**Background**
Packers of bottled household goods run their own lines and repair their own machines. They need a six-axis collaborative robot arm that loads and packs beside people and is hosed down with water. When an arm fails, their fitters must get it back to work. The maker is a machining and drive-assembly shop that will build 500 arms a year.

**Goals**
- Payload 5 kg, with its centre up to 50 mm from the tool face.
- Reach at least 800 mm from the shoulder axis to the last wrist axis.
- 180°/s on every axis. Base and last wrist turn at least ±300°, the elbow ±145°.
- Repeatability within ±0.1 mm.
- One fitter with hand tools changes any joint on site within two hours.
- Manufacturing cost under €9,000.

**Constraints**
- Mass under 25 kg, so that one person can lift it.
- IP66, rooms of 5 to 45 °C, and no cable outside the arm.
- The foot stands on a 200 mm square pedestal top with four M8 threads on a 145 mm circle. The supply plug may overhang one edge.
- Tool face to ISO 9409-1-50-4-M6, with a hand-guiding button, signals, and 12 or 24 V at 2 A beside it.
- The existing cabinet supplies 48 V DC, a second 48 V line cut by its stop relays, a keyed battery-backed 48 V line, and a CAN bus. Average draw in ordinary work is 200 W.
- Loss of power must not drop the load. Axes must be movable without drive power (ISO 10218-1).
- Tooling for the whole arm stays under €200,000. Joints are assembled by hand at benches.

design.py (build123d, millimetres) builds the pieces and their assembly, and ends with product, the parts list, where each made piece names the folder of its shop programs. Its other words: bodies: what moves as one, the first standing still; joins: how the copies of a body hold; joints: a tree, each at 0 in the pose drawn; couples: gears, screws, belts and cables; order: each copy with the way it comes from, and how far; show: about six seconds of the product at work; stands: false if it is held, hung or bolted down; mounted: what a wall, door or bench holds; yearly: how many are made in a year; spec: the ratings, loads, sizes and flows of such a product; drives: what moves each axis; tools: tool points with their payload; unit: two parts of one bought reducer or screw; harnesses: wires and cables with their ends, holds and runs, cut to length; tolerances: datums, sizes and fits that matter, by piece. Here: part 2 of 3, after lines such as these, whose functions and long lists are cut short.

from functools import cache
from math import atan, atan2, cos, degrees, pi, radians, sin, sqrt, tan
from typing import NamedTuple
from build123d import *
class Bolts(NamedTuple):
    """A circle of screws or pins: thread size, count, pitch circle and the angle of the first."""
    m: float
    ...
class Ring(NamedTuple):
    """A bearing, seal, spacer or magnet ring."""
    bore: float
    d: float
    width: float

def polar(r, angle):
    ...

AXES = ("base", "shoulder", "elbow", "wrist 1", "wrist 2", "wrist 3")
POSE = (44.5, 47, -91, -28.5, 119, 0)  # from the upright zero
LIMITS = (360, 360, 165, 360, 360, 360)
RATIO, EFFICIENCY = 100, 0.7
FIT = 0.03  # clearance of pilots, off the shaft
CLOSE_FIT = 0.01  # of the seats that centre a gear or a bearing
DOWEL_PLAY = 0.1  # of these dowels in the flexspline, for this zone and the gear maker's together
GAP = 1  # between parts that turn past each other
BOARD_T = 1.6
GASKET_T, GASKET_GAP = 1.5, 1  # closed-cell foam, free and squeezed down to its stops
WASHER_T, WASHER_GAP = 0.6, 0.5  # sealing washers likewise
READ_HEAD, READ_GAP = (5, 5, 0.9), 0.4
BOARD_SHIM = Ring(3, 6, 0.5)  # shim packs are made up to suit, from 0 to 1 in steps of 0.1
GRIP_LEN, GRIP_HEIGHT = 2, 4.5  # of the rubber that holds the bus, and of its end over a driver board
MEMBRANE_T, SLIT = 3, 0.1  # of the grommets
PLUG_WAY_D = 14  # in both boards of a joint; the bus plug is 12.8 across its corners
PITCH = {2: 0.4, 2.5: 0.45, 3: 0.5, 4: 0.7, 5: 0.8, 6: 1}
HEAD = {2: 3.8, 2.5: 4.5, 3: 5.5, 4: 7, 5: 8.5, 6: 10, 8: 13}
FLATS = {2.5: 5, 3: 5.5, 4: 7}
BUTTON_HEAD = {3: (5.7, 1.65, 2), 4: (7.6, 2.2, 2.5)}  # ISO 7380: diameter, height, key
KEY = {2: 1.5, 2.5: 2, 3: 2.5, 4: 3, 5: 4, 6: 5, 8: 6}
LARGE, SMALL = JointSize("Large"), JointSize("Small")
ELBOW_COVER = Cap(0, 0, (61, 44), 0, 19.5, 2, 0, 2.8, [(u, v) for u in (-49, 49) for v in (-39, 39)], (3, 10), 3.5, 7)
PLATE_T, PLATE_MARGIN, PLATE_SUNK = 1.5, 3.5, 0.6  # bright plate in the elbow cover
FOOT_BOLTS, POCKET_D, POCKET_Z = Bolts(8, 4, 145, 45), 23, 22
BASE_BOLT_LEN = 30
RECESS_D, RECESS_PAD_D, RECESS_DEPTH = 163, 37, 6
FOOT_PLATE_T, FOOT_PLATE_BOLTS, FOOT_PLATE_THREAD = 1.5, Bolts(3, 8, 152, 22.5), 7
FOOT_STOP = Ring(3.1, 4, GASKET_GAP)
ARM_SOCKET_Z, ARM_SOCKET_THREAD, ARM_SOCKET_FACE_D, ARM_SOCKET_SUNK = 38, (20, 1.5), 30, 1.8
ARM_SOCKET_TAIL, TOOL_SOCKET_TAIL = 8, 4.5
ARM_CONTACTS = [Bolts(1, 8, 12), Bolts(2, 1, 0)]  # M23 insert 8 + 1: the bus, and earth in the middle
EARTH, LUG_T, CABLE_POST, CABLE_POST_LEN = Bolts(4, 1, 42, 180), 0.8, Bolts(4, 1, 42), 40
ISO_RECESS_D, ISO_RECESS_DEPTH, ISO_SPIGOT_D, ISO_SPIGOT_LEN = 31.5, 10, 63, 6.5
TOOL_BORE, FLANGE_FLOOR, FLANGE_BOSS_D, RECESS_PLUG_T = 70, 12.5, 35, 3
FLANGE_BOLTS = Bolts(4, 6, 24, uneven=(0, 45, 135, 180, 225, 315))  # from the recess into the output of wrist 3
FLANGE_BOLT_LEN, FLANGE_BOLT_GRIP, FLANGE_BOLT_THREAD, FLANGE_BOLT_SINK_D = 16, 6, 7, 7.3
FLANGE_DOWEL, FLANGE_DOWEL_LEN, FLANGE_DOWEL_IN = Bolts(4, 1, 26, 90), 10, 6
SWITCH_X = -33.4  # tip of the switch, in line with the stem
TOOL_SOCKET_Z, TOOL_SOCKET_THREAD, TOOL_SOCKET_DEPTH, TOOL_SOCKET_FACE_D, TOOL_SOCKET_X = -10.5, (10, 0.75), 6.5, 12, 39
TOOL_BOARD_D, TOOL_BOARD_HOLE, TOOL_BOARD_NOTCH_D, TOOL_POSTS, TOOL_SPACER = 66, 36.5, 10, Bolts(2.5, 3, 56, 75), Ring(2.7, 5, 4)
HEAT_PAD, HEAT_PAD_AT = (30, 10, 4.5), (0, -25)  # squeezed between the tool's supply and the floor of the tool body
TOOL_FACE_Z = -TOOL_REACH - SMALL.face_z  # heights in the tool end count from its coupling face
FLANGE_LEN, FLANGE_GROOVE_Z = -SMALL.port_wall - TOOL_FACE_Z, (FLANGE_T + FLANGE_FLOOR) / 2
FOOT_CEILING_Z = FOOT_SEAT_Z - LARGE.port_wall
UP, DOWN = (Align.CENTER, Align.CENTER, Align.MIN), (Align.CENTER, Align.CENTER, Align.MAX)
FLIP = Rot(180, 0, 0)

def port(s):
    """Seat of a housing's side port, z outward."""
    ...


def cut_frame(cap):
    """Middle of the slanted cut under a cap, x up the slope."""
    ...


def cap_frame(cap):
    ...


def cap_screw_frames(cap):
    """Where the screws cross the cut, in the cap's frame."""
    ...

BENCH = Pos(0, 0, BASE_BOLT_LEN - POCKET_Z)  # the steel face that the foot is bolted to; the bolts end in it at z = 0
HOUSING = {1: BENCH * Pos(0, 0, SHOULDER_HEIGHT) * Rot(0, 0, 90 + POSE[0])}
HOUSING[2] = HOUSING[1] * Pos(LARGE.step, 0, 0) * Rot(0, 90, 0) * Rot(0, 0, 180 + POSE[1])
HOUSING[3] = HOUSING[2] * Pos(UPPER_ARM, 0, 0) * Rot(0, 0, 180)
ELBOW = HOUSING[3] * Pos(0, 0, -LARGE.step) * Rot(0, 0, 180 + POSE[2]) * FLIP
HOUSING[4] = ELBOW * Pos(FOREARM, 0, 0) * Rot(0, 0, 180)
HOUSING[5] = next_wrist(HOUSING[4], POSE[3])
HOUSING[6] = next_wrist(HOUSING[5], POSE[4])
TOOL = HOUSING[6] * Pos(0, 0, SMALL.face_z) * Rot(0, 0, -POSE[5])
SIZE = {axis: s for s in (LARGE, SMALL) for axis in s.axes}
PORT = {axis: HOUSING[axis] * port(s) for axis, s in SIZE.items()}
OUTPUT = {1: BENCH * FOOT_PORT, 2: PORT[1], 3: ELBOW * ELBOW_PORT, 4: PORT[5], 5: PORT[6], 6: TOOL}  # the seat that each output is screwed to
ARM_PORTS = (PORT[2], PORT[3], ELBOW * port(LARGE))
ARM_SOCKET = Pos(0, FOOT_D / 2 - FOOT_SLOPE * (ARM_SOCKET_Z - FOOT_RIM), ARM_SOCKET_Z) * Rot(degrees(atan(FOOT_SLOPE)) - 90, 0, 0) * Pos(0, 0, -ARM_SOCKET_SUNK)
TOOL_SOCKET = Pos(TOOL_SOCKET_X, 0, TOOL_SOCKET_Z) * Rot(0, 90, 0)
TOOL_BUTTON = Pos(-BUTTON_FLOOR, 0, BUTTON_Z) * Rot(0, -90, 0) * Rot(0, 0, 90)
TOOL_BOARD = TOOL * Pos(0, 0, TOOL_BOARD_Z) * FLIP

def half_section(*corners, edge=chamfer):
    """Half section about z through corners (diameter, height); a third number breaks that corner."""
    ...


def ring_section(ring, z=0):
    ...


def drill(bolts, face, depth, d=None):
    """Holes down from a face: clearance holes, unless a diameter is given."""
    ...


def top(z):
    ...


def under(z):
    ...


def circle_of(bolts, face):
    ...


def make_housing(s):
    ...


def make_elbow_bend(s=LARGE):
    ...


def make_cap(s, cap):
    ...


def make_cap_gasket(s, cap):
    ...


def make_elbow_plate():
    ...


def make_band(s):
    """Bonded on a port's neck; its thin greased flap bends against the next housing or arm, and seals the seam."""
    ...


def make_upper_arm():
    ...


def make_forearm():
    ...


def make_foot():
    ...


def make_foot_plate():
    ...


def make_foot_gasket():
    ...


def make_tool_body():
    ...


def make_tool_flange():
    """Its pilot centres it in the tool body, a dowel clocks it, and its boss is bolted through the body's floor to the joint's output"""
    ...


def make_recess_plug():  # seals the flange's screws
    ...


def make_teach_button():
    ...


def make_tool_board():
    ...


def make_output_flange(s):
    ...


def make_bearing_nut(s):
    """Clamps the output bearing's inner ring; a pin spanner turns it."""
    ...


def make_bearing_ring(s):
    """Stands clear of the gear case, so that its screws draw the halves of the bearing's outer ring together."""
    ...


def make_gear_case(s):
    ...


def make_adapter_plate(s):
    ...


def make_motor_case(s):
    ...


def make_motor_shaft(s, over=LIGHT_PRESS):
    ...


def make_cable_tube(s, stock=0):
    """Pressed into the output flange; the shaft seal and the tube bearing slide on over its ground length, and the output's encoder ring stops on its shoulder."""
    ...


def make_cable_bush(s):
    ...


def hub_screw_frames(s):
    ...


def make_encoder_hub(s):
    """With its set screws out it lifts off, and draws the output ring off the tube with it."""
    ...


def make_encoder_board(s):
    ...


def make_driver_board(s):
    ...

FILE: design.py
# ---------------------------------------------------------------- bought parts
def make_circular_spline(s):
    r = s.spline
    with BuildPart() as ring:
        revolve(half_section((r.bore + 0.1, 0), (r.d - CLOSE_FIT, 0, 0.5), (r.d - CLOSE_FIT, r.width, 0.5), (r.bore + 0.1, r.width)), Axis.Z)
        drill(s.spline_bolts, top(r.width), r.width)
    return ring.part


def make_flexspline(s):
    d, t, end = s.spline.bore - 0.4, s.size(0.7, 0.4), s.cup_depth + s.spline.width - 0.5
    with BuildPart() as cup:
        revolve(half_section((s.boss.bore, 0), (s.boss.d, 0), (s.boss.d, t), (d - t, t, 3 * t), (d - t, s.cup_depth - t), (d, s.cup_depth), (d, end), (d - 3 * t, end),
                             (d - 3 * t, 2 * t, 2 * t), (s.boss.d, 2 * t), (s.boss.d, s.boss.width), (s.boss.bore, s.boss.width), edge=fillet), Axis.Z)
        drill(s.cup_bolts, top(s.boss.width), s.boss.width)
        drill(s.cup_dowels, top(s.boss.width), s.boss.width, s.dowel.m + DOWEL_PLAY)
    return cup.part


def make_wave_generator(s):
    d, w, ball = 0.95 * s.spline.bore, s.spline.width, 0.07 * s.spline.bore
    race, hub = 0.82 * s.spline.bore, s.case_z - s.front.width - s.spline_z
    with BuildPart() as cam:
        revolve(half_section((s.shaft_bore, 0), (d, 0, 0.3), (d, w - 0.3), (s.front.bore + 2.4, w - 0.3), (s.front.bore + 2.4, hub), (s.front.bore + FIT, hub),
                             (s.front.bore + FIT, w - s.cam_recess), (s.shaft_bore, w - s.cam_recess)), Axis.Z)
        revolve(ring_section(Ring(race - 0.8 * ball, race + 0.8 * ball, w), w / 2), Axis.Z, mode=Mode.SUBTRACT)  # between the races of its thin bearing
        drill(s.cam_bolts, top(w), w)
    return cam.part


def make_cross_ring(s, outer):
    r, pitch, h = s.cross, (s.cross.bore + s.cross.d) / 2 - 0.6, s.roller / sqrt(2)
    mid = r.width / 2
    with BuildPart() as ring:
        if outer:
            revolve(half_section((pitch + 0.5, 0), (r.d, 0, 0.5), (r.d, r.width, 0.5), (pitch + 0.5, r.width), (pitch + 0.5, mid + h), (pitch + 0.5 + 2 * h, mid), (pitch + 0.5, mid - h)), Axis.Z)
        else:
            revolve(half_section((r.bore, 0, 0.5), (pitch - 0.5, 0), (pitch - 0.5, mid - h), (pitch, mid - h), (pitch + 2 * h, mid), (pitch, mid + h), (pitch - 0.5, mid + h),
                                 (pitch - 0.5, r.width), (r.bore, r.width, 0.5)), Axis.Z)
    return ring.part


def make_ball_ring(bearing, outer):
    land, w = bearing.bore + 0.35 * (bearing.d - bearing.bore), bearing.width
    seal, depth = bearing.d - 0.35 * (bearing.d - bearing.bore), 0.07 * (bearing.d - bearing.bore)
    race = [(land, w / 2 - 1.5 * depth), (land - 2 * depth, w / 2 - depth / 2), (land - 2 * depth, w / 2 + depth / 2), (land, w / 2 + 1.5 * depth)]
    with BuildPart() as ring:
        if outer:
            revolve(half_section((land + 0.1, 0.3), (seal, 0.3), (seal, 0), (bearing.d, 0, 0.3), (bearing.d, w, 0.3), (seal, w), (seal, w - 0.3), (land + 0.1, w - 0.3),
                                 *reversed(race)), Axis.Z)
        else:
            revolve(half_section((bearing.bore, 0, 0.3), (land, 0), *race, (land, w), (bearing.bore, w, 0.3)), Axis.Z)
    return ring.part


def make_lip_seal(ring):
    d, w, h = ring.bore, ring.width, ring.d - ring.bore
    shape = [(0.3, 0), (0.93, 0), (1, 0.1), (1, 0.9), (0.93, 1), (0.75, 1), (0.75, 0.3), (0.5, 0.3), (0.45, 0.9), (0.25, 0.95), (0, 0.72), (0.28, 0.28)]
    with BuildPart() as seal:
        revolve(half_section(*[(d + a * h, b * w) for a, b in shape]), Axis.Z)
    return seal.part


def make_stator(s):
    with BuildPart() as stack:
        revolve(ring_section(s.stator), Axis.Z)
        chamfer(stack.edges().filter_by(GeomType.CIRCLE).group_by(SortBy.RADIUS)[-1], 0.3)
        with PolarLocations(s.stator.bore / 2, 18):  # slot mouths
            Box(2.4, 1.2, s.stator.width, align=UP, mode=Mode.SUBTRACT)
    return stack.part


def make_windings(s):
    inner, outer, h = s.stator.bore + 2.6, s.stator.d - 2 * s.stator_rim, s.winding
    with BuildPart() as windings:
        for end in (under(0), top(s.stator.width)):
            revolve(end * half_section((inner, 0), (outer, 0), (outer, h, 0.3 * h), (inner, h, 0.3 * h)), Axis.Z)
            with Locations(end * top(h / 4)), PolarLocations((inner + outer) / 4, 18, 10):  # between the coils
                Box(outer - inner, 1, h, align=UP, mode=Mode.SUBTRACT)
    return windings.part


def make_rotor(s):
    with BuildPart() as rotor:
        add(make_plain_ring(s.rotor))
        with PolarLocations(s.rotor.d / 2, 20):  # between the magnets
            Box(4, 0.5, s.rotor.width, align=UP, mode=Mode.SUBTRACT)
    return rotor.part


def make_wave_washer(s):
    """Centred by the bearing's bore within 0.1, and 0.65 or more clear of the inner ring."""
    wave = (s.wave.width - s.wave_t) / 2
    rims = [Edge.make_spline([(*polar(d / 2, a), wave + wave * cos(radians(s.waves * a))) for a in range(0, 360, 9)], periodic=True) for d in (s.wave.bore, s.wave.d)]
    with BuildPart() as washer:
        extrude(Face.make_surface_from_curves(*rims), amount=s.wave_t, dir=(0, 0, 1))
    return washer.part


def make_brake_body(s):
    b, leaf = s.brake, s.brake_leaf
    with BuildPart() as body:
        revolve(ring_section(Ring(b.bore, b.d, leaf)), Axis.Z)  # friction plate
        revolve(ring_section(Ring(b.bore, b.d, b.width - 2 * leaf), 2 * leaf), Axis.Z)  # armature and coil body
        revolve(ring_section(Ring(b.d - 1, b.d + 1, 0.3), 3 * leaf), Axis.Z, mode=Mode.SUBTRACT)  # air gap between these two
        with Locations(*s.brake_bolts.spots):
            Cylinder(s.brake_bolts.m - 0.1, 2 * leaf, align=UP)
        drill(s.brake_bolts, top(b.width), b.width)
        drill(s.brake_bolts, top(b.width), b.width - s.brake_seat, HEAD[s.brake_bolts.m] + 0.4)
        if s is LARGE:
            drill(s.posts, top(b.width), s.standoff[2] + 1, s.posts.m)
    return body.part


def make_brake_disc(s):
    with BuildPart() as disc:
        with Locations(top(s.brake_leaf)):
            Cylinder(s.brake_disc_d / 2, s.brake_leaf, align=UP)
        with Locations(top(0.5)):
            Cylinder(s.hub_d / 2, s.hub_z - s.brake_z - 1, align=UP)
        with BuildSketch():
            Circle(s.rear.bore / 2)
            Rectangle(s.shaft_flats + 0.04, s.hub_d, mode=Mode.INTERSECT)
        extrude(amount=s.brake.width, mode=Mode.SUBTRACT)
    return disc.part


def make_plain_ring(ring):
    with BuildPart() as part:
        revolve(half_section((ring.bore, 0, 0.3), (ring.d, 0), (ring.d, ring.width), (ring.bore, ring.width)), Axis.Z)
    return part.part


def make_output_ring(s):
    r = s.output_ring
    with BuildPart() as ring:
        revolve(half_section((r.bore, -r.width, 0.2), (r.bore + 2.4, -r.width), (r.bore + 2.4, -1.2), (r.d, -1.2), (r.d, 0), (r.bore, 0)), Axis.Z)
    return ring.part


def make_read_head():
    with BuildPart() as chip:
        Box(*READ_HEAD, align=UP)
    return chip.part


def make_stack_plug(socket):
    """The halves of a 2 x 10 board-to-board connector, each from its own board."""
    with BuildPart() as half:
        Box(3.2, 13.2, 3 if socket else 1.5, align=UP)
        with Locations(top(0.5 if socket else 1.5)), GridLocations(1.27, 1.27, 2, 10):
            Box(0.4, 0.4, 2.5 if socket else 2.2, align=UP, mode=Mode.SUBTRACT if socket else Mode.ADD)
    return half.part


def make_standoff(m, height, stud):
    with BuildPart() as post:
        with BuildSketch():
            RegularPolygon(FLATS[m] / 2, 6, major_radius=False, rotation=30)
        extrude(amount=height)
        Cylinder(m / 2, stud, align=DOWN)
        with Locations(top(height)):
            Hole(m / 2, 5)
    return post.part


def slit(d):
    """Opens a grommet from its bore to its rim, so that it goes round the bus from the side."""
    Box(d, SLIT, 2 * d, align=(Align.MIN, Align.CENTER, Align.CENTER), mode=Mode.SUBTRACT)


def make_grommet(s):
    """A plug for a port's pilot hole, whose membrane grips the bus. It is pushed in from inside the housing, once the bus lies in the arm."""
    d, bore, wall = s.pilot_d + 0.6, LARGE.bus_d, -s.cast_wall
    with BuildPart() as plug_ring:
        revolve(half_section((bore, -MEMBRANE_T), (d - 4, -MEMBRANE_T), (d - 4, wall - 1), (d + 3, wall - 1), (d + 3, wall), (d, wall), (d, 0, 0.8), (bore, 0)), Axis.Z)
        slit(d)
    return plug_ring.part


def make_cable_grip(s, hole, depth, height):
    """A slit rubber plug that its hole squeezes shut on a shrunk collar of the bus."""
    d, room = hole + 0.3, hole - 1.6
    with BuildPart() as grip:
        revolve(half_section((s.bus_d, height - GRIP_LEN), (room, height - GRIP_LEN), (room, -depth), (d, -depth, 0.4), (d, 0), (d + 1.6, 0), (d + 1.6, 1), (d, 1),
                             (d, height, 0.4), (s.bus_d, height)), Axis.Z)
        slit(d)
    return grip.part


def make_service_plug(s):
    with BuildPart() as stopper:
        Cone(s.service.m / 2 + 0.3, s.service.m / 2 + 0.1, s.port_wall - 0.5, align=UP)
        Cylinder(s.service.m / 4, s.port_wall - 2, align=UP, mode=Mode.SUBTRACT)
    return stopper.part


def make_washer(ring):
    with BuildPart() as washer:
        revolve(ring_section(ring), Axis.Z)
    return washer.part


def make_sealing_washer(m):
    with BuildPart() as washer:
        revolve(ring_section(Ring(m, HEAD[m], WASHER_T), (WASHER_GAP - WASHER_T) / 2), Axis.Z)
    return washer.part


def make_o_ring(bore, cord):
    with BuildPart() as ring:
        Torus((bore + cord) / 2, cord / 2)
    return ring.part


def make_dowel(d, length):
    with BuildPart() as pin:
        Cylinder(d / 2, length, align=UP)
        chamfer(pin.edges().filter_by(GeomType.CIRCLE), d / 10)
    return pin.part


@cache
def make_screw(m, length):
    with BuildPart() as screw:
        revolve(half_section((0, -length), (m, -length, min(0.12 * m, 0.6)), (m, 0), (HEAD[m], 0), (HEAD[m], m, m / 10), (0, m)), Axis.Z)
        with BuildSketch(Plane.XY.offset(m)):
            RegularPolygon(KEY[m] / 2, 6, major_radius=False)
        extrude(amount=-0.55 * m, mode=Mode.SUBTRACT)
    return screw.part


def make_button_screw(m, length):
    d, height, key = BUTTON_HEAD[m]
    with BuildPart() as screw:
        with BuildSketch(Plane.XZ):
            with BuildLine():
                Polyline((0.7 * key, height), (0, height), (0, -length), (0.38 * m, -length), (m / 2, 0.12 * m - length), (m / 2, 0), (d / 2, 0), (d / 2, 0.15 * height))
                RadiusArc((d / 2, 0.15 * height), (0.7 * key, height), -0.6 * d)
            make_face()
        revolve(axis=Axis.Z)
        with BuildSketch(Plane.XY.offset(height)):
            RegularPolygon(key / 2, 6, major_radius=False)
        extrude(amount=-0.35 * m, mode=Mode.SUBTRACT)
    return screw.part


def make_set_screw(m, length):
    with BuildPart() as screw:
        revolve(half_section((0, -length), (m, -length, 0.12 * m), (m, 0), (0, 0)), Axis.Z)
        with BuildSketch():
            RegularPolygon(m / 4, 6, major_radius=False)
        extrude(amount=-m / 2, mode=Mode.SUBTRACT)
    return screw.part


def make_socket(thread, tail, flange, nose, height, contacts):
    """A sealed round socket that screws into a wall: threaded tail, flange, coupling nose, insert with contacts."""
    with BuildPart() as socket:
        revolve(half_section((0, -tail), (thread, -tail, 0.5), (thread, 0), (flange, 0), (flange, height / 4, 0.4), (nose, height / 4), (nose, height, 0.4),
                             (nose - 2, height), (nose - 2, height - 2), (0, height - 2)), Axis.Z)
        for circle in contacts:
            drill(circle, top(height - 2), height / 2, circle.m)
    return socket.part


def make_thermal_pad():
    with BuildPart() as pad:
        Box(*HEAT_PAD)
    return pad.part


def make_teach_switch():
    with BuildPart() as switch:
        with Locations((0.65, 0, 0)):
            Box(2.9, 3.5, 1.35, align=(Align.MIN, Align.CENTER, Align.MIN))
        with Locations(top(0.15)):
            Box(0.65, 1.7, 1.1, align=(Align.MIN, Align.CENTER, Align.MIN))
    return switch.part


# ---------------------------------------------------------------- what one joint is made of
class Item(NamedTuple):
    """A piece of a joint: the side that it turns with, its places there, and its entry among the product's pieces."""
    side: str
    places: list
    entry: dict


def made(name, material, finish, **more):
    return {"folder": name.lower().replace(" ", "_"), "material": material, "finish": finish, **more}


def bought(name, material, finish, grams, **more):
    return {"bought": name, "material": material, "finish": finish, "grams": grams, **more}


def thread(male, d, pitch, start, end, at=(0, 0)):
    return {"male": male, "d": d, "pitch": pitch, "from": [*at, start], "to": [*at, end]}


def iso4762(m, length):
    return {"bought": f"ISO4762 M{m:g}x{length:g}"}


def bright_screw(m, length):
    return {**iso4762(m, length), "finish": "zinc steel"}


def o_ring(bore, cord):
    return {"bought": f"ORING {bore:g}x{cord:g}"}


def standoff(m, height, stud, grams):
    return bought(f"male-female hexagon standoff M{m:g} x {height:g} + {stud:g}, brass", "brass", "brass", grams,
                  threads=[thread(True, m, PITCH[m], 0, -stud), thread(False, m, PITCH[m], height, height - 5)])


def sealing_washer(m):
    return bought(f"captive sealing washer for M{m:g}, {m:g} x {HEAD[m]} x {WASHER_T}, nbr on a steel core", NBR, RUBBER, 0.04)


def screw_seats(cap, lift=0):
    return [cap_frame(cap) * place * top(cap.seat + lift) for place in cap_screw_frames(cap)]


def port_seats(s, seat, lift=0):
    """The spot faces inside a port."""
    return circle_of(s.coupling, seat * under(-s.port_wall - lift))


def screw_sizes(s):
    return {"module screw": (s.mount.m, s.size(30, 20)), "ring screw": (s.ring_bolts.m, s.size(12, 8)), "flexspline screw": (s.cup_bolts.m, s.size(16, 10)),
            "spline screw": (s.spline_bolts.m, s.size(20, 14)), "cam screw": (s.cam_bolts.m, s.size(12, 8)), "case screw": (s.case_bolts.m, s.size(40, 25)),
            "brake screw": (s.brake_bolts.m, s.size(12, 10)), "board screw": (s.posts.m, 12), "coupling screw": (s.coupling.m, s.size(14, 10)),
            "arm screw": (s.coupling.m, s.size(20, 12)), "cap screw": s.cap.screw, "hub screw": (s.hub_screws.m, (s.hub_d - s.shaft_flats) / 2)}


# The castings are heat-treated to T6 before they are machined, and the 42CrMo4 bar comes tempered
CAST, BAR, SHEET, STEEL = "aluminium A356", "aluminium 6061-T6", "aluminium 5052-H32", "alloy steel 42CrMo4"
NYLON, PC_ABS, NBR, EPDM, FOAM = "PA6", "PC-ABS", "rubber NBR", "rubber EPDM", "foam"  # the foam is closed-cell EPDM
WHITE, GREY, PLASTIC, RUBBER = "#e6e6e8 paint", "#3c434c paint", "#4b525c plastic", "black rubber"
READ_HEADS = "encoder read head", "output read head"  # over the motor's ring and the output's


@cache
def joint_items(s):
    def own(name, side, places, material, finish, **more):
        return name, Item(side, places, made(f"{s.name} {name}", material, finish, **more))

    def dowels(name, side, bolts, z):
        return name, Item(side, circle_of(bolts, top(z)), {"bought": f"ISO2338 {s.dowel.m}x{s.dowel_len}"})

    def lip_seal(name, side, place, ring, grams):
        return name, Item(side, [place], bought(f"slim rotary shaft seal {ring.bore} x {ring.d} x {ring.width}, nbr", NBR, RUBBER, grams))

    def encoder_ring(name, side, z, ring, pairs, grams):
        unit = f"absolute magnetic encoder ring {ring.d}, bore {ring.bore}, two nonius tracks of {pairs} and {pairs - 1} pole pairs"
        return name, Item(side, [top(z)], bought(unit, "ferrite on steel", "dark grey", grams))

    def read_head(name, encoder, at):
        unit = f"off-axis nonius encoder chip {encoder.chip} for poles of {encoder.pole:g}, 5 V"
        return name, Item("fixed", [Pos(*at) * under(s.encoder_z)], bought(unit, "epoxy", "black plastic", 0.07))

    def shims(name, side, places, ring, grams):
        return name, Item(side, places, bought(f"shim ring {ring.bore} x {ring.d} x {ring.width}, steel, from a set in steps of 0.1", "steel strip, cold rolled", "steel", grams))

    def grip(name, side, place, hole, grams):
        return name, Item(side, [place], bought(f"slit cable grommet for a hole of {hole}, bore {s.bus_d}", EPDM, RUBBER, grams))

    def screws(name, side, places):
        return name, Item(side, places, iso4762(*screw_sizes(s)[name]))

    def ball_bearing(name, ring, number, z, outer_side, inner_side, grams):
        unit = f"sealed thin section ball bearing {number}-2RS, {ring.bore} x {ring.d} x {ring.width}"
        return [(f"{name} outer ring", Item(outer_side, [top(z)], bought(unit, "bearing steel", "ground steel", 0.65 * grams))),
                (f"{name} inner ring", Item(inner_side, [top(z)], bought(unit, "bearing steel", "ground steel", 0.35 * grams)))]

    size, cap = s.size, cap_frame(s.cap)
    gear = f"strain wave reducer, high-torque cup component set {s.gear} with hollow wave generator, {RATIO} to 1, {s.average} N m on average, {s.peak} N m at peak"
    cross = f"crossed roller bearing {s.cross.bore} x {s.cross.d} x {s.cross.width}, split outer ring, {size(24.3, 8.36)} kN static"
    motor = f"frameless torque motor {s.stator.d} x {s.stator.width}, bore {s.rotor.bore}, 48 V, {s.torque} N m at 3000 rpm, {3 * s.torque:g} N m at peak"
    brake = f"thin spring-applied brake {s.brake_torque} N m, 48 V {s.brake_watts} W, bore {s.rear.bore}, {s.brake.d} x {s.brake.width}"
    brake_back = size({"threads": [thread(False, s.posts.m, PITCH[s.posts.m], s.brake.width, s.brake.width - s.standoff[2] - 1, at) for at in s.posts.spots]}, {})
    wave = f"narrow-section wave spring washer {s.wave.d} x {s.wave.bore} x {s.wave_t}, {s.waves} waves, {size(50, 25)} N at a height of {s.wave.width}"
    stack = "board-to-board connector 2 x 10, 1.27 pitch, 4.5 high"
    return dict([
        own("housing", "fixed", [top(0)], CAST, WHITE),
        own("cap", "fixed", [cap], PC_ABS, PLASTIC),
        own("cap gasket", "fixed", [cut_frame(s.cap) * top(-(GASKET_T + GASKET_GAP) / 2)], FOAM, RUBBER),
        own("bearing ring", "fixed", [top(s.gear_case_z)], STEEL, "blackened steel"),
        own("gear case", "fixed", [top(s.gear_case_z)], BAR, "aluminium"),
        own("adapter plate", "fixed", [top(s.adapter_z)], BAR, "aluminium"),
        own("motor case", "fixed", [top(s.case_z)], BAR, "aluminium"),
        own("encoder board", "fixed", [top(s.encoder_z)], "FR4", "green"),
        own("driver board", "fixed", [top(s.driver_z)], "FR4", "green"),
        own("motor shaft", "rotor", [top(s.shaft_z)], STEEL, "bright steel"),
        own("encoder hub", "rotor", [top(s.hub_z)], BAR, "aluminium"),
        own("output flange", "output", [top(s.face_z)], STEEL, "blackened steel", threads=[thread(True, s.nut.bore, s.nut_pitch, s.nut_z - s.face_z, s.cup_z - s.face_z)]),
        own("bearing nut", "output", [top(s.nut_z)], STEEL, "bright steel", threads=[thread(False, s.nut.bore, s.nut_pitch, 0, s.nut.width)]),
        own("cable tube", "output", [top(s.tube_z)], STEEL, "ground steel"),
        own("cable bush", "output", [top(s.tube_end_z)], NYLON, "white plastic"),
        ("circular spline", Item("fixed", [top(s.spline_z)], bought(gear, "cast iron", "grey steel", size(190, 42)))),
        ("flexspline", Item("output", [top(s.cup_z)], bought(gear, "alloy steel", "bright steel", size(84, 18)))),
        ("wave generator", Item("rotor", [top(s.spline_z)], bought(gear, "bearing steel", "bright steel", size(146, 30)))),
        ("output bearing outer ring", Item("fixed", [top(s.cross_z)], bought(cross, "bearing steel", "ground steel", size(173, 71)))),
        ("output bearing inner ring", Item("output", [top(s.cross_z)], bought(cross, "bearing steel", "ground steel", size(127, 49)))),
        *ball_bearing("front bearing", s.front, size(6707, 6704), s.case_z - s.front.width, "fixed", "rotor", size(15, 6)),
        *ball_bearing("rear bearing", s.rear, size(6706, 6703), s.rear_z, "fixed", "rotor", size(8, 4)),
        *ball_bearing("tube bearing", s.tail, size(6703, 679), s.tail_z, "rotor", "output", size(4, 2)),
        ("stator", Item("fixed", [top(s.stator_z)], bought(motor, "laminated silicon steel", "steel", size(290, 55)))),  # with the copper in its slots
        ("windings", Item("fixed", [top(s.stator_z)], bought(motor, "copper, potted", "copper", size(90, 28)))),
        ("rotor", Item("rotor", [top(s.rotor_z)], bought(motor, "steel ring with neodymium magnets", "nickel", size(145, 33)))),
        ("brake body", Item("fixed", [top(s.brake_z)], bought(brake, "mild steel S235", "zinc steel", size(205, 56), **brake_back))),
        ("brake disc", Item("rotor", [top(s.brake_z)], bought(brake, "steel hub with linings", "black", size(30, 9)))),
        encoder_ring("motor encoder ring", "rotor", s.rings_z, s.motor_ring, s.encoders[0].pairs, size(10, 7)),
        encoder_ring("output encoder ring", "output", s.tube_end_z, s.output_ring, s.encoders[1].pairs, size(7, 4)),
        *map(read_head, READ_HEADS, s.encoders, s.heads),
        shims("board shim", "fixed", circle_of(s.posts, under(s.post_z)), BOARD_SHIM, 0.08),
        shims("ring shim", "output", [top(s.shoulder_z)], s.ring_shim, size(0.7, 0.2)),
        ("stack header", Item("fixed", [Pos(*s.stack_at, s.encoder_z + BOARD_T)], bought(stack, "brass pins in nylon", "black plastic", 0.3))),
        ("stack socket", Item("fixed", [Pos(*s.stack_at) * under(s.driver_z)], bought(stack, "brass contacts in nylon", "black plastic", 0.4))),
        lip_seal("lip seal", "fixed", top(s.face_z + GAP), s.seal, size(9, 3)),
        lip_seal("shaft seal", "rotor", under(s.shaft_z + s.shaft_seal.width), s.shaft_seal, size(1.3, 0.5)),
        grip("board grommet", "fixed", top(s.driver_z + BOARD_T), PLUG_WAY_D, 0.7),
        grip("tube grommet", "output", under(s.pilot_z), s.tube_bore, size(0.7, 0.2)),
        ("service plug", Item("fixed", circle_of(s.service, port(s) * top(-s.port_wall)), bought(f"tapered rubber plug for a hole of {s.service.m}", EPDM, RUBBER, size(0.4, 0.1)))),
        ("gear O-ring", Item("fixed", [top(s.spline_z - s.gear_groove.depth / 2), top(s.adapter_z + s.gear_groove.depth / 2)], o_ring(*s.gear_groove.ring))),
        ("flange O-ring", Item("output", [top(s.face_z + s.face_groove.depth / 2)], o_ring(*s.face_groove.ring))),
        ("pilot O-ring", Item("fixed", [top(s.gear_case_z + s.pilot_groove_z)], o_ring(s.cross.d - 2 * s.cord, s.cord))),
        ("collar O-ring", Item("fixed", [top(s.gear_case_z + s.collar_groove_z)], o_ring(s.ledge_bore - 2 * s.cord, s.cord))),
        ("wave washer", Item("fixed", [top(s.rear_z + s.rear.width)], bought(wave, "spring steel", "bright steel", size(0.45, 0.15), flexible=True))),
        ("standoff", Item("fixed", circle_of(s.posts, top(s.post_z)), standoff(*s.standoff, size(1.5, 3)))),
        ("board spacer", Item("fixed", circle_of(s.posts, top(s.encoder_z + BOARD_T)), bought(f"spacer sleeve {s.spacer.bore} x {s.spacer.d} x {s.spacer.width}", "brass", "nickel", 0.7))),
        dowels("dowel", "output", s.dowel, s.face_z - s.dowel_out),
        dowels("flexspline dowel", "output", s.cup_dowels, s.cup_z - s.dowel_in),
        dowels("module dowel", "fixed", s.mount_dowel, s.ledge_z - s.dowel_in),
        ("hub screw", Item("rotor", [top(s.hub_z) * place for place in hub_screw_frames(s)], {"bought": "ISO4026 M{:g}x{:g}".format(*screw_sizes(s)["hub screw"])})),
        screws("module screw", "fixed", circle_of(s.mount, under(s.gear_case_z))),
        ("ring screw", Item("fixed", circle_of(s.ring_bolts, under(s.gear_case_z - s.ring_t)), {"bought": "ISO7380 M{:g}x{:g}".format(*screw_sizes(s)["ring screw"])})),
        screws("flexspline screw", "output", circle_of(s.cup_bolts, top(s.cup_z + s.boss.width))),
        screws("spline screw", "fixed", circle_of(s.spline_bolts, top(s.spline_head_z))),
        screws("cam screw", "rotor", circle_of(s.cam_bolts, under(s.spline_z))),
        screws("case screw", "fixed", circle_of(s.case_bolts, top(s.brake_z - s.notch_h))),
        screws("brake screw", "fixed", circle_of(s.brake_bolts, top(s.brake_z + s.brake_seat))),
        screws("board screw", "fixed", circle_of(s.posts, top(s.driver_z + BOARD_T))),
        ("coupling washer", Item("output", port_seats(s, top(s.face_z)), {"bought": f"ISO7089 M{s.coupling.m}"})),
        screws("coupling screw", "output", port_seats(s, top(s.face_z), s.washer.width)),
        ("sealing washer", Item("fixed", screw_seats(s.cap), sealing_washer(s.cap.screw[0]))),
        ("cap screw", Item("fixed", screw_seats(s.cap, WASHER_GAP), bright_screw(*s.cap.screw))),
    ])


def fitted(s, name, part=None):
    """All copies of a piece in the three joints of one size; a screw is known by its name."""
    item = joint_items(s)[name]
    part = make_screw(*screw_sizes(s)[name]) if part is None else part
    frames = [OUTPUT[axis] * top(-s.face_z) if item.side == "output" else HOUSING[axis] for axis in s.axes]
    return [frame * place * part for frame in frames for place in item.places]


def copies(axis, *names):
    """The names of these pieces' copies in one joint."""
    s, found = SIZE[axis], []
    for name in names:
        count = len(joint_items(s)[name].places)
        found += numbered(f"{s.name} {name}", count, s.axes.index(axis))
    return found


def copy(axis, name):
    return copies(axis, name)[0]


def numbered(name, count, batch=0):
    return [f"{name}-{batch * count + k + 1}" for k in range(count)]


def side(axis, which):
    return copies(axis, *[name for name, item in joint_items(SIZE[axis]).items() if item.side == which])


if __name__ == "__main__":
    cover = ELBOW * cap_frame(ELBOW_COVER)
    large_band, small_band = make_band(LARGE), make_band(SMALL)
    arm_o_ring, arm_dowel = make_o_ring(LARGE.socket_d - 2 * LARGE.cord, LARGE.cord), make_dowel(LARGE.dowel.m, LARGE.dowel_len)
    large_washer, small_washer = make_washer(LARGE.washer), make_washer(SMALL.washer)
    tool_spacer, foot_stop = make_plain_ring(TOOL_SPACER), make_plain_ring(FOOT_STOP)
    assembly = Compound(children=[
        BENCH * make_foot(),  # Foot-1
        BENCH * top(RECESS_DEPTH - (GASKET_T + GASKET_GAP) / 2) * make_foot_gasket(),  # Foot gasket-1
        *[place * foot_stop for place in circle_of(FOOT_PLATE_BOLTS, BENCH * under(RECESS_DEPTH))],  # Foot plate spacer
        BENCH * top(RECESS_DEPTH - GASKET_GAP - FOOT_PLATE_T) * make_foot_plate(),  # Foot plate-1
        *[place * make_screw(3, 8) for place in circle_of(FOOT_PLATE_BOLTS, BENCH * under(RECESS_DEPTH - GASKET_GAP - FOOT_PLATE_T))],  # Foot plate screw
        *[place * make_screw(FOOT_BOLTS.m, BASE_BOLT_LEN) for place in circle_of(FOOT_BOLTS, BENCH * top(POCKET_Z))],  # Base bolt
        BENCH * ARM_SOCKET * make_socket(ARM_SOCKET_THREAD[0], ARM_SOCKET_TAIL, 27, 23, 18, ARM_CONTACTS),  # Arm socket-1
        circle_of(EARTH, BENCH * under(FOOT_CEILING_Z - LUG_T))[0] * make_screw(4, 6),  # Earth screw-1
        circle_of(CABLE_POST, BENCH * top(FOOT_CEILING_Z))[0] * FLIP * make_standoff(CABLE_POST.m, CABLE_POST_LEN, 6),  # Cable post-1
        PORT[2] * make_upper_arm(),  # Upper arm-1
        ELBOW * make_elbow_bend(),  # Elbow bend-1
        cover * make_cap(LARGE, ELBOW_COVER),  # Elbow cover-1
        cover * top(-(GASKET_T + GASKET_GAP) / 2) * make_cap_gasket(LARGE, ELBOW_COVER),  # Elbow gasket-1
        cover * top(ELBOW_COVER.height - PLATE_SUNK) * make_elbow_plate(),  # Elbow plate-1
        *[ELBOW * seat * make_sealing_washer(ELBOW_COVER.screw[0]) for seat in screw_seats(ELBOW_COVER)],  # Elbow sealing washer
        *[ELBOW * seat * make_screw(*ELBOW_COVER.screw) for seat in screw_seats(ELBOW_COVER, WASHER_GAP)],  # Elbow cover screw
        ELBOW * port(LARGE) * make_forearm(),  # Forearm-1
        *[seat * top(4) * arm_o_ring for seat in ARM_PORTS],  # Large arm O-ring
        *[seat * circle_of(LARGE.dowel, top(-LARGE.dowel_out))[0] * arm_dowel for seat in ARM_PORTS],  # Large arm dowel
        *[place * large_washer for seat in ARM_PORTS for place in port_seats(LARGE, seat)],  # Large arm washer
        *[place * make_screw(*screw_sizes(LARGE)["arm screw"]) for seat in ARM_PORTS for place in port_seats(LARGE, seat, LARGE.washer.width)],  # Large arm screw
        *[seat * make_grommet(LARGE) for seat in ARM_PORTS],  # Large grommet
        PORT[4] * make_grommet(SMALL),  # Small grommet-1
        PORT[4] * top(4) * make_o_ring(SMALL.socket_d - 2 * SMALL.cord, SMALL.cord),  # Small arm O-ring-1
        PORT[4] * circle_of(SMALL.dowel, top(-SMALL.dowel_out))[0] * make_dowel(SMALL.dowel.m, SMALL.dowel_len),  # Small arm dowel-1
        *[place * small_washer for place in port_seats(SMALL, PORT[4])],  # Small arm washer

        *[place * make_screw(*screw_sizes(SMALL)["arm screw"]) for place in port_seats(SMALL, PORT[4], SMALL.washer.width)],  # Small arm screw
        *[seat * top(LARGE.port_end - LARGE.seat_x) * large_band for seat in (OUTPUT[1], OUTPUT[2], OUTPUT[3], *ARM_PORTS)],  # Large band
        *[seat * top(SMALL.port_end - SMALL.seat_x) * small_band for seat in (OUTPUT[4], OUTPUT[5], OUTPUT[6], PORT[4])],  # Small band
        TOOL * make_tool_body(),  # Tool body-1
        TOOL * top(TOOL_FACE_Z) * make_tool_flange(),  # Tool flange-1
        TOOL * top(TOOL_FACE_Z + FLANGE_GROOVE_Z) * make_o_ring(TOOL_BORE - 2 * SMALL.cord, SMALL.cord),  # Tool O-ring-1
        circle_of(FLANGE_DOWEL, TOOL * top(-SMALL.port_wall - FLANGE_DOWEL_IN))[0] * make_dowel(FLANGE_DOWEL.m, FLANGE_DOWEL_LEN),  # Tool dowel-1
        *[place * make_screw(FLANGE_BOLTS.m, FLANGE_BOLT_LEN) for place in circle_of(FLANGE_BOLTS, TOOL * under(-SMALL.port_wall - FLANGE_BOLT_GRIP))],  # Tool flange screw
        TOOL * top(TOOL_FACE_Z + ISO_RECESS_DEPTH) * make_recess_plug(),  # Recess plug-1
        TOOL * TOOL_BUTTON * make_teach_button(),  # Teach button-1
        TOOL * TOOL_SOCKET * make_socket(TOOL_SOCKET_THREAD[0], TOOL_SOCKET_TAIL, 11.6, 10, 8, [Bolts(0.6, 9, 5.6), Bolts(0.6, 3, 2)]),  # Tool socket-1
        TOOL_BOARD * make_tool_board(),  # Tool board-1
        TOOL_BOARD * Pos(SWITCH_X, 0, BOARD_T) * make_teach_switch(),  # Teach switch-1
        TOOL_BOARD * Pos(*HEAT_PAD_AT, -TOOL_SPACER.width / 2) * make_thermal_pad(),  # Thermal pad-1
        *[place * tool_spacer for place in circle_of(TOOL_POSTS, TOOL_BOARD * top(-TOOL_SPACER.width))],  # Tool board spacer
        *[place * make_screw(TOOL_POSTS.m, 10) for place in circle_of(TOOL_POSTS, TOOL_BOARD * top(BOARD_T))],  # Tool board screw
        *fitted(LARGE, "housing", make_housing(LARGE)),  # Large housing
        *fitted(LARGE, "cap", make_cap(LARGE, LARGE.cap)),  # Large cap
        *fitted(LARGE, "cap gasket", make_cap_gasket(LARGE, LARGE.cap)),  # Large cap gasket
        *fitted(LARGE, "output flange", make_output_flange(LARGE)),  # Large output flange
        *fitted(LARGE, "bearing nut", make_bearing_nut(LARGE)),  # Large bearing nut
        *fitted(LARGE, "bearing ring", make_bearing_ring(LARGE)),  # Large bearing ring
        *fitted(LARGE, "gear case", make_gear_case(LARGE)),  # Large gear case
        *fitted(LARGE, "adapter plate", make_adapter_plate(LARGE)),  # Large adapter plate
        *fitted(LARGE, "motor case", make_motor_case(LARGE)),  # Large motor case
        *fitted(LARGE, "motor shaft", make_motor_shaft(LARGE)),  # Large motor shaft
        *fitted(LARGE, "cable tube", make_cable_tube(LARGE)),  # Large cable tube
        *fitted(LARGE, "cable bush", make_cable_bush(LARGE)),  # Large cable bush
        *fitted(LARGE, "encoder hub", make_encoder_hub(LARGE)),  # Large encoder hub
        *fitted(LARGE, "encoder board", make_encoder_board(LARGE)),  # Large encoder board
        *fitted(LARGE, "driver board", make_driver_board(LARGE)),  # Large driver board
        *fitted(LARGE, "circular spline", make_circular_spline(LARGE)),  # Large circular spline
        *fitted(LARGE, "flexspline", make_flexspline(LARGE)),  # Large flexspline
        *fitted(LARGE, "wave generator", make_wave_generator(LARGE)),  # Large wave generator
        *fitted(LARGE, "output bearing outer ring", make_cross_ring(LARGE, True)),  # Large output bearing outer ring
        *fitted(LARGE, "output bearing inner ring", make_cross_ring(LARGE, False)),  # Large output bearing inner ring
        *fitted(LARGE, "front bearing outer ring", make_ball_ring(LARGE.front, True)),  # Large front bearing outer ring
        *fitted(LARGE, "front bearing inner ring", make_ball_ring(LARGE.front, False)),  # Large front bearing inner ring
        *fitted(LARGE, "rear bearing outer ring", make_ball_ring(LARGE.rear, True)),  # Large rear bearing outer ring
        *fitted(LARGE, "rear bearing inner ring", make_ball_ring(LARGE.rear, False)),  # Large rear bearing inner ring
        *fitted(LARGE, "tube bearing outer ring", make_ball_ring(LARGE.tail, True)),  # Large tube bearing outer ring
        *fitted(LARGE, "tube bearing inner ring", make_ball_ring(LARGE.tail, False)),  # Large tube bearing inner ring
        *fitted(LARGE, "stator", make_stator(LARGE)),  # Large stator
        *fitted(LARGE, "windings", make_windings(LARGE)),  # Large windings
        *fitted(LARGE, "rotor", make_rotor(LARGE)),  # Large rotor
        *fitted(LARGE, "brake body", make_brake_body(LARGE)),  # Large brake body
        *fitted(LARGE, "brake disc", make_brake_disc(LARGE)),  # Large brake disc
        *fitted(LARGE, "motor encoder ring", make_plain_ring(LARGE.motor_ring)),  # Large motor encoder ring
        *fitted(LARGE, "output encoder ring", make_output_ring(LARGE)),  # Large output encoder ring
        *fitted(LARGE, "encoder read head", make_read_head()),  # Large encoder read head
        *fitted(LARGE, "output read head", make_read_head()),  # Large output read head
        *fitted(LARGE, "board shim", make_washer(BOARD_SHIM)),  # Large board shim
        *fitted(LARGE, "ring shim", make_washer(LARGE.ring_shim)),  # Large ring shim
        *fitted(LARGE, "stack header", make_stack_plug(False)),  # Large stack header
        *fitted(LARGE, "stack socket", make_stack_plug(True)),  # Large stack socket
        *fitted(LARGE, "lip seal", make_lip_seal(LARGE.seal)),  # Large lip seal
        *fitted(LARGE, "shaft seal", make_lip_seal(LARGE.shaft_seal)),  # Large shaft seal
        *fitted(LARGE, "board grommet", make_cable_grip(LARGE, PLUG_WAY_D, 3, GRIP_HEIGHT)),  # Large board grommet
        *fitted(LARGE, "tube grommet", make_cable_grip(LARGE, LARGE.tube_bore, 5, GRIP_LEN)),  # Large tube grommet
        *fitted(LARGE, "service plug", make_service_plug(LARGE)),  # Large service plug
        *fitted(LARGE, "gear O-ring", make_o_ring(*LARGE.gear_groove.ring)),  # Large gear O-ring
        *fitted(LARGE, "flange O-ring", make_o_ring(*LARGE.face_groove.ring)),  # Large flange O-ring
        *fitted(LARGE, "pilot O-ring", make_o_ring(LARGE.cross.d - 2 * LARGE.cord, LARGE.cord)),  # Large pilot O-ring
        *fitted(LARGE, "collar O-ring", make_o_ring(LARGE.ledge_bore - 2 * LARGE.cord, LARGE.cord)),  # Large collar O-ring
        *fitted(LARGE, "wave washer", make_wave_washer(LARGE)),  # Large wave washer
        *fitted(LARGE, "standoff", make_standoff(*LARGE.standoff)),  # Large standoff
        *fitted(LARGE, "board spacer", make_plain_ring(LARGE.spacer)),  # Large board spacer
        *fitted(LARGE, "dowel", make_dowel(LARGE.dowel.m, LARGE.dowel_len)),  # Large dowel
        *fitted(LARGE, "flexspline dowel", make_dowel(LARGE.dowel.m, LARGE.dowel_len)),  # Large flexspline dowel
        *fitted(LARGE, "module dowel", make_dowel(LARGE.dowel.m, LARGE.dowel_len)),  # Large module dowel
        *fitted(LARGE, "hub screw", make_set_screw(*screw_sizes(LARGE)["hub screw"])),  # Large hub screw
        *fitted(LARGE, "module screw"),  # Large module screw
        *fitted(LARGE, "ring screw", make_button_screw(*screw_sizes(LARGE)["ring screw"])),  # Large ring screw
        *fitted(LARGE, "flexspline screw"),  # Large flexspline screw
        *fitted(LARGE, "spline screw"),  # Large spline screw
        *fitted(LARGE, "cam screw"),  # Large cam screw
        *fitted(LARGE, "case screw"),  # Large case screw
        *fitted(LARGE, "brake screw"),  # Large brake screw
        *fitted(LARGE, "board screw"),  # Large board screw
        *fitted(LARGE, "coupling washer", large_washer),  # Large coupling washer
        *fitted(LARGE, "coupling screw"),  # Large coupling screw
        *fitted(LARGE, "sealing washer", make_sealing_washer(LARGE.cap.screw[0])),  # Large sealing washer
        *fitted(LARGE, "cap screw"),  # Large cap screw
        *fitted(SMALL, "housing", make_housing(SMALL)),  # Small housing
        *fitted(SMALL, "cap", make_cap(SMALL, SMALL.cap)),  # Small cap
        *fitted(SMALL, "cap gasket", make_cap_gasket(SMALL, SMALL.cap)),  # Small cap gasket
        *fitted(SMALL, "output flange", make_output_flange(SMALL)),  # Small output flange
        *fitted(SMALL, "bearing nut", make_bearing_nut(SMALL)),  # Small bearing nut
        *fitted(SMALL, "bearing ring", make_bearing_ring(SMALL)),  # Small bearing ring
        *fitted(SMALL, "gear case", make_gear_case(SMALL)),  # Small gear case
        *fitted(SMALL, "adapter plate", make_adapter_plate(SMALL)),  # Small adapter plate
        *fitted(SMALL, "motor case", make_motor_case(SMALL)),  # Small motor case
        *fitted(SMALL, "motor shaft", make_motor_shaft(SMALL)),  # Small motor shaft
        *fitted(SMALL, "cable tube", make_cable_tube(SMALL)),  # Small cable tube
        *fitted(SMALL, "cable bush", make_cable_bush(SMALL)),  # Small cable bush
        *fitted(SMALL, "encoder hub", make_encoder_hub(SMALL)),  # Small encoder hub
        *fitted(SMALL, "encoder board", make_encoder_board(SMALL)),  # Small encoder board
        *fitted(SMALL, "driver board", make_driver_board(SMALL)),  # Small driver board
        *fitted(SMALL, "circular spline", make_circular_spline(SMALL)),  # Small circular spline
        *fitted(SMALL, "flexspline", make_flexspline(SMALL)),  # Small flexspline
        *fitted(SMALL, "wave generator", make_wave_generator(SMALL)),  # Small wave generator
        *fitted(SMALL, "output bearing outer ring", make_cross_ring(SMALL, True)),  # Small output bearing outer ring
        *fitted(SMALL, "output bearing inner ring", make_cross_ring(SMALL, False)),  # Small output bearing inner ring
        *fitted(SMALL, "front bearing outer ring", make_ball_ring(SMALL.front, True)),  # Small front bearing outer ring
        *fitted(SMALL, "front bearing inner ring", make_ball_ring(SMALL.front, False)),  # Small front bearing inner ring
        *fitted(SMALL, "rear bearing outer ring", make_ball_ring(SMALL.rear, True)),  # Small rear bearing outer ring
        *fitted(SMALL, "rear bearing inner ring", make_ball_ring(SMALL.rear, False)),  # Small rear bearing inner ring
        *fitted(SMALL, "tube bearing outer ring", make_ball_ring(SMALL.tail, True)),  # Small tube bearing outer ring
        *fitted(SMALL, "tube bearing inner ring", make_ball_ring(SMALL.tail, False)),  # Small tube bearing inner ring
        *fitted(SMALL, "stator", make_stator(SMALL)),  # Small stator
        *fitted(SMALL, "windings", make_windings(SMALL)),  # Small windings
        *fitted(SMALL, "rotor", make_rotor(SMALL)),  # Small rotor
        *fitted(SMALL, "brake body", make_brake_body(SMALL)),  # Small brake body
        *fitted(SMALL, "brake disc", make_brake_disc(SMALL)),  # Small brake disc
        *fitted(SMALL, "motor encoder ring", make_plain_ring(SMALL.motor_ring)),  # Small motor encoder ring
        *fitted(SMALL, "output encoder ring", make_output_ring(SMALL)),  # Small output encoder ring
        *fitted(SMALL, "encoder read head", make_read_head()),  # Small encoder read head
        *fitted(SMALL, "output read head", make_read_head()),  # Small output read head
        *fitted(SMALL, "board shim", make_washer(BOARD_SHIM)),  # Small board shim
        *fitted(SMALL, "ring shim", make_washer(SMALL.ring_shim)),  # Small ring shim
        *fitted(SMALL, "stack header", make_stack_plug(False)),  # Small stack header
        *fitted(SMALL, "stack socket", make_stack_plug(True)),  # Small stack socket
        *fitted(SMALL, "lip seal", make_lip_seal(SMALL.seal)),  # Small lip seal
        *fitted(SMALL, "shaft seal", make_lip_seal(SMALL.shaft_seal)),  # Small shaft seal
        *fitted(SMALL, "board grommet", make_cable_grip(SMALL, PLUG_WAY_D, 3, GRIP_HEIGHT)),  # Small board grommet
        *fitted(SMALL, "tube grommet", make_cable_grip(SMALL, SMALL.tube_bore, 5, GRIP_LEN)),  # Small tube grommet
        *fitted(SMALL, "service plug", make_service_plug(SMALL)),  # Small service plug
        *fitted(SMALL, "gear O-ring", make_o_ring(*SMALL.gear_groove.ring)),  # Small gear O-ring
        *fitted(SMALL, "flange O-ring", make_o_ring(*SMALL.face_groove.ring)),  # Small flange O-ring
        *fitted(SMALL, "pilot O-ring", make_o_ring(SMALL.cross.d - 2 * SMALL.cord, SMALL.cord)),  # Small pilot O-ring
        *fitted(SMALL, "collar O-ring", make_o_ring(SMALL.ledge_bore - 2 * SMALL.cord, SMALL.cord)),  # Small collar O-ring
        *fitted(SMALL, "wave washer", make_wave_washer(SMALL)),  # Small wave washer
        *fitted(SMALL, "standoff", make_standoff(*SMALL.standoff)),  # Small standoff
        *fitted(SMALL, "board spacer", make_plain_ring(SMALL.spacer)),  # Small board spacer
        *fitted(SMALL, "dowel", make_dowel(SMALL.dowel.m, SMALL.dowel_len)),  # Small dowel
        *fitted(SMALL, "flexspline dowel", make_dowel(SMALL.dowel.m, SMALL.dowel_len)),  # Small flexspline dowel
        *fitted(SMALL, "module dowel", make_dowel(SMALL.dowel.m, SMALL.dowel_len)),  # Small module dowel
        *fitted(SMALL, "hub screw", make_set_screw(*screw_sizes(SMALL)["hub screw"])),  # Small hub screw
        *fitted(SMALL, "module screw"),  # Small module screw
        *fitted(SMALL, "ring screw", make_button_screw(*screw_sizes(SMALL)["ring screw"])),  # Small ring screw
        *fitted(SMALL, "flexspline screw"),  # Small flexspline screw
        *fitted(SMALL, "spline screw"),  # Small spline screw
        *fitted(SMALL, "cam screw"),  # Small cam screw
        *fitted(SMALL, "case screw"),  # Small case screw
        *fitted(SMALL, "brake screw"),  # Small brake screw
        *fitted(SMALL, "board screw"),  # Small board screw
        *fitted(SMALL, "coupling washer", small_washer),  # Small coupling washer
        *fitted(SMALL, "coupling screw"),  # Small coupling screw
        *fitted(SMALL, "sealing washer", make_sealing_washer(SMALL.cap.screw[0])),  # Small sealing washer
        *fitted(SMALL, "cap screw"),  # Small cap screw
    ])


# ---------------------------------------------------------------- motion
LINKS = ("foot", "shoulder link", "upper arm", "forearm", "wrist 1 link", "wrist 2 link", "tool end")
HOVER, REACH = (-20, -100, 30, 90), (-35, -105, 50, 90)


def point(frame, x=0, y=0, z=0):
    return [round(v, 4) for v in (frame * Pos(x, y, z)).position]


def way(frame, x=0, y=0, z=0):
    return [round(v, 7) for v in ((frame * Pos(x, y, z)).position - frame.position).normalized()]


def hinges(axis):
    """An axis and its motor's rotor. The first two motors ride on the link that they move.
    The ranges are the controller's, which also keeps the wrist off the forearm and the shoulder."""
    name, angle, limit = AXES[axis - 1], POSE[axis - 1], LIMITS[axis - 1]
    line = {"type": "hinge", "at": point(OUTPUT[axis]), "axis": way(HOUSING[axis], z=1 if axis <= 3 else -1)}
    return [{"name": name, "on": LINKS[axis - 1], "moves": LINKS[axis], "range": [-limit - angle, limit - angle], **line},
            {"name": f"{name} rotor", "on": LINKS[axis if axis <= 2 else axis - 1], "moves": f"{name} rotor", **line}]


def move(seconds, *angles):
    return {"move": {name: angle - drawn for name, angle, drawn in zip(AXES, angles, POSE)}, "seconds": seconds}


def joint_joins(axis):
    pairs = [("stator", "motor case", "glue"), ("rotor", "motor shaft", "glue"), ("motor encoder ring", "encoder hub", "glue"), ("cable bush", "cable tube", "glue"),
             ("front bearing outer ring", "adapter plate", "glue"), ("tube bearing outer ring", "motor shaft", "glue"),  # the front bearing takes the cam's thrust
             ("output encoder ring", "cable tube", "glue"), ("cable tube", "output flange", "press"), ("output bearing inner ring", "output flange", "press"),
             ("dowel", "output flange", "press"), ("flexspline dowel", "output flange", "press"), ("module dowel", "gear case", "press"),
             ("lip seal", "bearing ring", "press"), ("shaft seal", "motor shaft", "press"),
             ("board grommet", "driver board", "press"), ("tube grommet", "cable tube", "press"), ("service plug", "housing", "press"),
             ("front bearing inner ring", "motor shaft", "press"), ("rear bearing inner ring", "motor shaft", "press"),
             *[(name, "encoder board", "solder") for name in (*READ_HEADS, "stack header")], ("stack socket", "driver board", "solder")]
    return [[one, copy(axis, holder), how] for held, holder, how in pairs for one in copies(axis, held)]


# ---------------------------------------------------------------- order of assembly
# The screws of modules and couplings are grade 12.9, their washers 300 HV. All screws and the bearing nuts go in with thread locker, which also seals
# the through threads of the tool body
# Each joint parts at its own band, and its neighbours stay in: base, elbow and wrist 3 by their coupling screws, through the foot, the elbow cover and the tool end;
# shoulder, wrist 1 and wrist 2 by their module screws, which are turned one by one to the service hole under the neighbour's cap.
# With the slit grommet out, both boards of any joint lift off over the bus plug. So do encoders, brake, motor and gear of a large joint; on a wrist
# the plug's contacts are first drawn from its housing. The output ring is bonded with a removable retaining compound.
# Read gaps: the shims under the standoffs are chosen by depth gauge, so that the board's seat lies 1.3 over the motor's ring; the shim on the cable tube's
# shoulder then levels the output's ring with it. Both gaps are 0.4 within 0.17 (shim step 0.05, gauge 0.02, soldered chip 0.1).
def put(names, frame, z=1, travel=60):
    return {"put": [names] if isinstance(names, str) else names, "from": way(frame, z=z), "travel": travel}


def group(name, first, *steps):
    return {"group": name, "steps": [{"put": [first]}, *steps]}


def module_steps(axis):
    """A joint module is built on its output flange, and run in, before it goes into the arm."""
    def above(*names):
        return put(copies(axis, *names), HOUSING[axis], 1, 140)

    def below(*names):
        return put(copies(axis, *names), HOUSING[axis], -1, 140)

    def unit(name, first, *steps):
        return group(f"J{axis} {name}", copy(axis, first), *steps)

    def fit(name, z=1):
        return put(f"@J{axis} {name}", HOUSING[axis], z, 140)

    def rings(name):
        return f"{name} bearing outer ring", f"{name} bearing inner ring"

    lower_seal, upper_seal = copies(axis, "gear O-ring")
    return [
        unit("seal ring", "bearing ring", below("lip seal"), above("pilot O-ring")),
        unit("input", "motor shaft", above("rotor"), above(*rings("rear")), above(*rings("tube")), below("shaft seal"), below(*rings("front")), below("adapter plate"),
             below("wave generator"), below("cam screw"), put(upper_seal, HOUSING[axis], -1)),
        unit("motor", "motor case", below("stator", "windings")),
        unit("encoder", "encoder hub", above("motor encoder ring")),
        unit("lower board", "encoder board", below(*READ_HEADS), above("stack header")),
        unit("upper board", "driver board", below("stack socket")),
        unit("module", "output flange", above("cable tube"), below("dowel"), above("flexspline dowel"), below("flange O-ring"), above(*rings("output")),
             above("bearing nut"), above("gear case"), above("collar O-ring"), above("module dowel"), fit("seal ring", -1), below("ring screw"),
             above("flexspline"), above("flexspline screw"),
             put(lower_seal, HOUSING[axis], 1, 140), above("circular spline"), fit("input"), above("spline screw"), above("wave washer"), fit("motor"), above("case screw"),
             above("brake body", "brake disc"), above("brake screw"), above("board shim"), above("standoff"), fit("encoder"),
             *[put(screw, HOUSING[axis] * place, 1, 10) for screw, place in zip(copies(axis, "hub screw"), hub_screw_frames(SIZE[axis]))],
             above("ring shim"), above("output encoder ring"), above("cable bush"), fit("lower board"), above("board spacer"), fit("upper board"), above("board screw"),
             below("tube grommet"), above("board grommet"))]  # the bus is drawn through the open tube ahead of these two


def module_in(axis):
    return [put(copy(axis, "service plug"), PORT[axis], -1, 10), put(f"@J{axis} module", HOUSING[axis], -1, 160), put(copies(axis, "module screw"), HOUSING[axis], -1, 40)]


def arm_screws(s, batch):
    return [numbered(f"{s.name} arm {name}", s.coupling.count, batch) for name in ("washer", "screw")]


def coupled(band, piece, fasteners, seat):
    """A piece is pushed on with its band, and screwed from inside while it is still empty."""
    return [group(f"banded {piece}", piece, put(band, seat, 1, 30)), put(f"@banded {piece}", seat, -1, 60), *[put(names, seat, -1, 30) for names in fasteners]]


def on_output(axis, piece):
    s = SIZE[axis]
    return coupled(f"{s.name} band-{s.axes.index(axis) + 1}", piece, [copies(axis, "coupling washer"), copies(axis, "coupling screw")], OUTPUT[axis])


def arm_fittings(s, number, seat):
    return [put(f"{s.name} arm dowel-{number}", seat, -1, 20), put(f"{s.name} arm O-ring-{number}", seat, -1, 20)]


def cap_on(axis):
    frame = HOUSING[axis] * cap_frame(SIZE[axis].cap)
    return [put(copy(axis, "cap gasket"), frame, 1, 100), put(copy(axis, "cap"), frame, 1, 100), put(copies(axis, "sealing washer"), frame), put(copies(axis, "cap screw"), frame)]


ORDER = [
    *[step for axis in SIZE for step in module_steps(axis)],
    group("lower arm", "Upper arm-1", *arm_fittings(LARGE, 1, PORT[2]), *arm_fittings(LARGE, 2, PORT[3]),
          *coupled("Large band-4", copy(2, "housing"), arm_screws(LARGE, 0), PORT[2]), *coupled("Large band-5", copy(3, "housing"), arm_screws(LARGE, 1), PORT[3]),
          put("Large grommet-1", PORT[2], -1, 30), put("Large grommet-2", PORT[3], -1, 30), *module_in(2),  # the bus drops straight through both empty housings first
          *on_output(2, copy(1, "housing")), *module_in(1), *on_output(1, "Foot-1"),
          put("Arm socket-1", ARM_SOCKET), put("Cable post-1", OUTPUT[1], -1, 90), put("Earth screw-1", OUTPUT[1], -1, 90),
          put("Foot gasket-1", OUTPUT[1], -1), put(numbered("Foot plate spacer", FOOT_PLATE_BOLTS.count), OUTPUT[1], -1), put("Foot plate-1", OUTPUT[1], -1),
          put(numbered("Foot plate screw", FOOT_PLATE_BOLTS.count), OUTPUT[1], -1)),
    {"put": ["@lower arm"]}, *[{"put": [f"Base bolt-{k + 1}"], "path": [[0, 0, 45], [3 * round(x), 3 * round(y), 0]]} for k, (x, y) in enumerate(FOOT_BOLTS.spots)],
    *module_in(3), *on_output(3, "Elbow bend-1"), put("Large band-6", ARM_PORTS[2], 1, 30),
    group("forearm tube", "Forearm-1", *arm_fittings(LARGE, 3, ARM_PORTS[2]), *arm_fittings(SMALL, 1, PORT[4])),
    put("@forearm tube", ARM_PORTS[2]), *[put(names, ARM_PORTS[2], -1, 30) for names in arm_screws(LARGE, 2)],
    *coupled("Small band-4", copy(4, "housing"), arm_screws(SMALL, 0), PORT[4]),
    put("Large grommet-3", ARM_PORTS[2], -1, 30), put("Small grommet-1", PORT[4], -1, 30), *module_in(4),  # likewise, once the elbow's bus lies in the forearm
    *on_output(4, copy(5, "housing")), *module_in(5), *on_output(5, copy(6, "housing")), *module_in(6), *on_output(6, "Tool body-1"),
    put(numbered("Tool board spacer", 3), TOOL, -1), group("tool I/O", "Tool board-1", put("Teach switch-1", TOOL, -1), put("Thermal pad-1", TOOL)), put("@tool I/O", TOOL, -1),
    put(numbered("Tool board screw", 3), TOOL, -1), put("Teach button-1", TOOL * TOOL_BUTTON, 1, 12), put("Tool socket-1", TOOL * TOOL_SOCKET, 1, 10),
    group("sealed flange", "Tool flange-1", put(["Tool O-ring-1", "Tool dowel-1"], TOOL, 1, 30)), put("@sealed flange", TOOL, -1),
    put(numbered("Tool flange screw", FLANGE_BOLTS.count), TOOL, -1), put("Recess plug-1", TOOL, -1),
    *[step for axis in SIZE for step in cap_on(axis)],
    *[put(names, ELBOW * cap_frame(ELBOW_COVER)) for names in ("Elbow gasket-1", "Elbow cover-1", numbered("Elbow sealing washer", 4), numbered("Elbow cover screw", 4), "Elbow plate-1")]]


# ---------------------------------------------------------------- wiring
# Rails, from the control cabinet to the arm socket. With the CAN pair they run as one bus from driver board to driver board, through each joint's cable tube.
#   +48V, bridges and logic: 8.5 A without end and 20 A for a second, behind the cabinet's contactor and slow 10 A fuse, on two wires and two contacts a pole
#     (10.7 A). The cabinet's brake chopper lies on the arm's side of that contactor and holds the rail under 54 V. Each board has a suppressor, each large one 68 uF.
#     Each wrist board passes the rail on through a slow 5 A fuse (its wires bear 6.1 A).
#   SAFE, 48 V, 0.85 A, behind the cabinet's two stop relays and a 1.6 A fuse: the only source of the 12 V for the gates, and in work of the brake coils. No motor can feed it,
#     so the stop button on the pendant takes the torque off and closes all brakes, whatever a controller or a brake switch does.
#   RELEASE, 48 V, 0.5 A, for moving the axes without drive power (ISO 10218-1): live only while the key of the cabinet's battery-backed release unit is held, behind a 1 A fuse.
#     Diodes lead it to each joint's brake coil and logic, and keep it from SAFE, the gates and the bridges. The unit names one axis over CAN, whose controller lifts its brake
#     and drops it again over 10 degrees a second. With the cap off, a button on the driver board lifts it with no controller; the link is then held by hand or sling.
#   5 V and 3.3 V (encoders, logic), 0.3 A: made in each joint. 12 or 24 V, 2 A (tool): made on the tool board, behind a resettable fuse.
#   Earth: arm socket to the foot's earth screw.
# Arm socket, one wire a contact: 1 and 5 +48V, 2 and 6 GND, 3 SAFE, 4 CANH, 7 RELEASE, 8 CANL, 9 earth.
# Motors: three half bridges on the joint's driver board, J3, motor leads. Brakes: 0.5 A fuse and low-side switch, J4, brake leads.
# Encoders: two read heads on the encoder board, which the stack connector joins to the driver board, its shunts and its thermistor.
# Teach button and tool socket: tool board, SW1, J2 and J3.
# Each module gets its length of bus on the bench, and is tested with it: loose fine wires, held at both ends of the cable tube, so that only the stretch on the axis
# twists. The finished plug passes the next port. The CAN wires are twisted as a pair
BUS = ("+48V", "GND", "SAFE", "CANH", "+48V", "GND", "RELEASE", "CANL")
EARTH_PIN = len(BUS) + 1
TOOL_PINS = (1, 3, 5, 7, 2, 4, 6, 8)  # the tool board's socket counts across its rows
TOOL_BUS = [net for _, net in sorted(zip(TOOL_PINS, BUS))]
BUS_PLUG, FUSED = "Nano-Fit 2x4", "+48V_FUSED"
BUS_COLOURS = {"+48V": "red", "GND": "black", "SAFE": "yellow", "RELEASE": "orange", "CANH": "white", "CANL": "blue"}
SOCKETS = {"port": "J1", "tube": "J2", "motor": "J3", "brake": "J4"}
TOOL_COLOURS = {"supply": ["black", "blue", "red", "brown"], "signal": ["white", "green", "yellow", "grey", "pink", "violet", "orange", "turquoise"]}


def plug(axis, name):
    return {"board": copy(axis, "driver board"), "ref": SOCKETS[name], "keyed": "by the length of its wires"}


def lead(on, frame, at, out, pitch):
    return {"on": on, "by": "lead", "at": point(frame, *at), "out": way(frame, *out), "row": way(frame, y=1), "pitch": pitch}


def grommet(name, seat):
    return {"by": name, "after": name, "at": point(seat), "along": way(seat, z=1)}


def grommet_in_port(name, seat):
    return grommet(name, seat * top(-MEMBRANE_T / 2))


def to_the_port(axis):
    return [point(HOUSING[axis], *at) for at in SIZE[axis].size([(43, 9, 41), (47, 3, 12)], [(34, 2.5, 28), (33, 1, 8)])]


def from_the_port(axis):
    return to_the_port(axis)[::-1]


def in_the_arm(length):
    return {"via": ["low", length, "high"], "cover": "braid"}


def bus_wires(s, amps, fused=False, far_pins=range(1, 9)):
    gauges, loads = {"+48V": s.size(20, 24), "GND": s.size(20, 24)}, {"+48V": amps / 2, "GND": amps / 2, "SAFE": s.size(0.85, 0.2), "RELEASE": s.size(0.5, 0.2)}
    return [[f"{FUSED}>{net}" if fused and net == "+48V" else net, f"a.{pin}", f"b.{far_pins[pin - 1]}", f"AWG{gauges.get(net, 26)} PTFE flex {BUS_COLOURS[net]}", loads.get(net, 0.05)]
            for pin, net in enumerate(BUS, 1) if net]
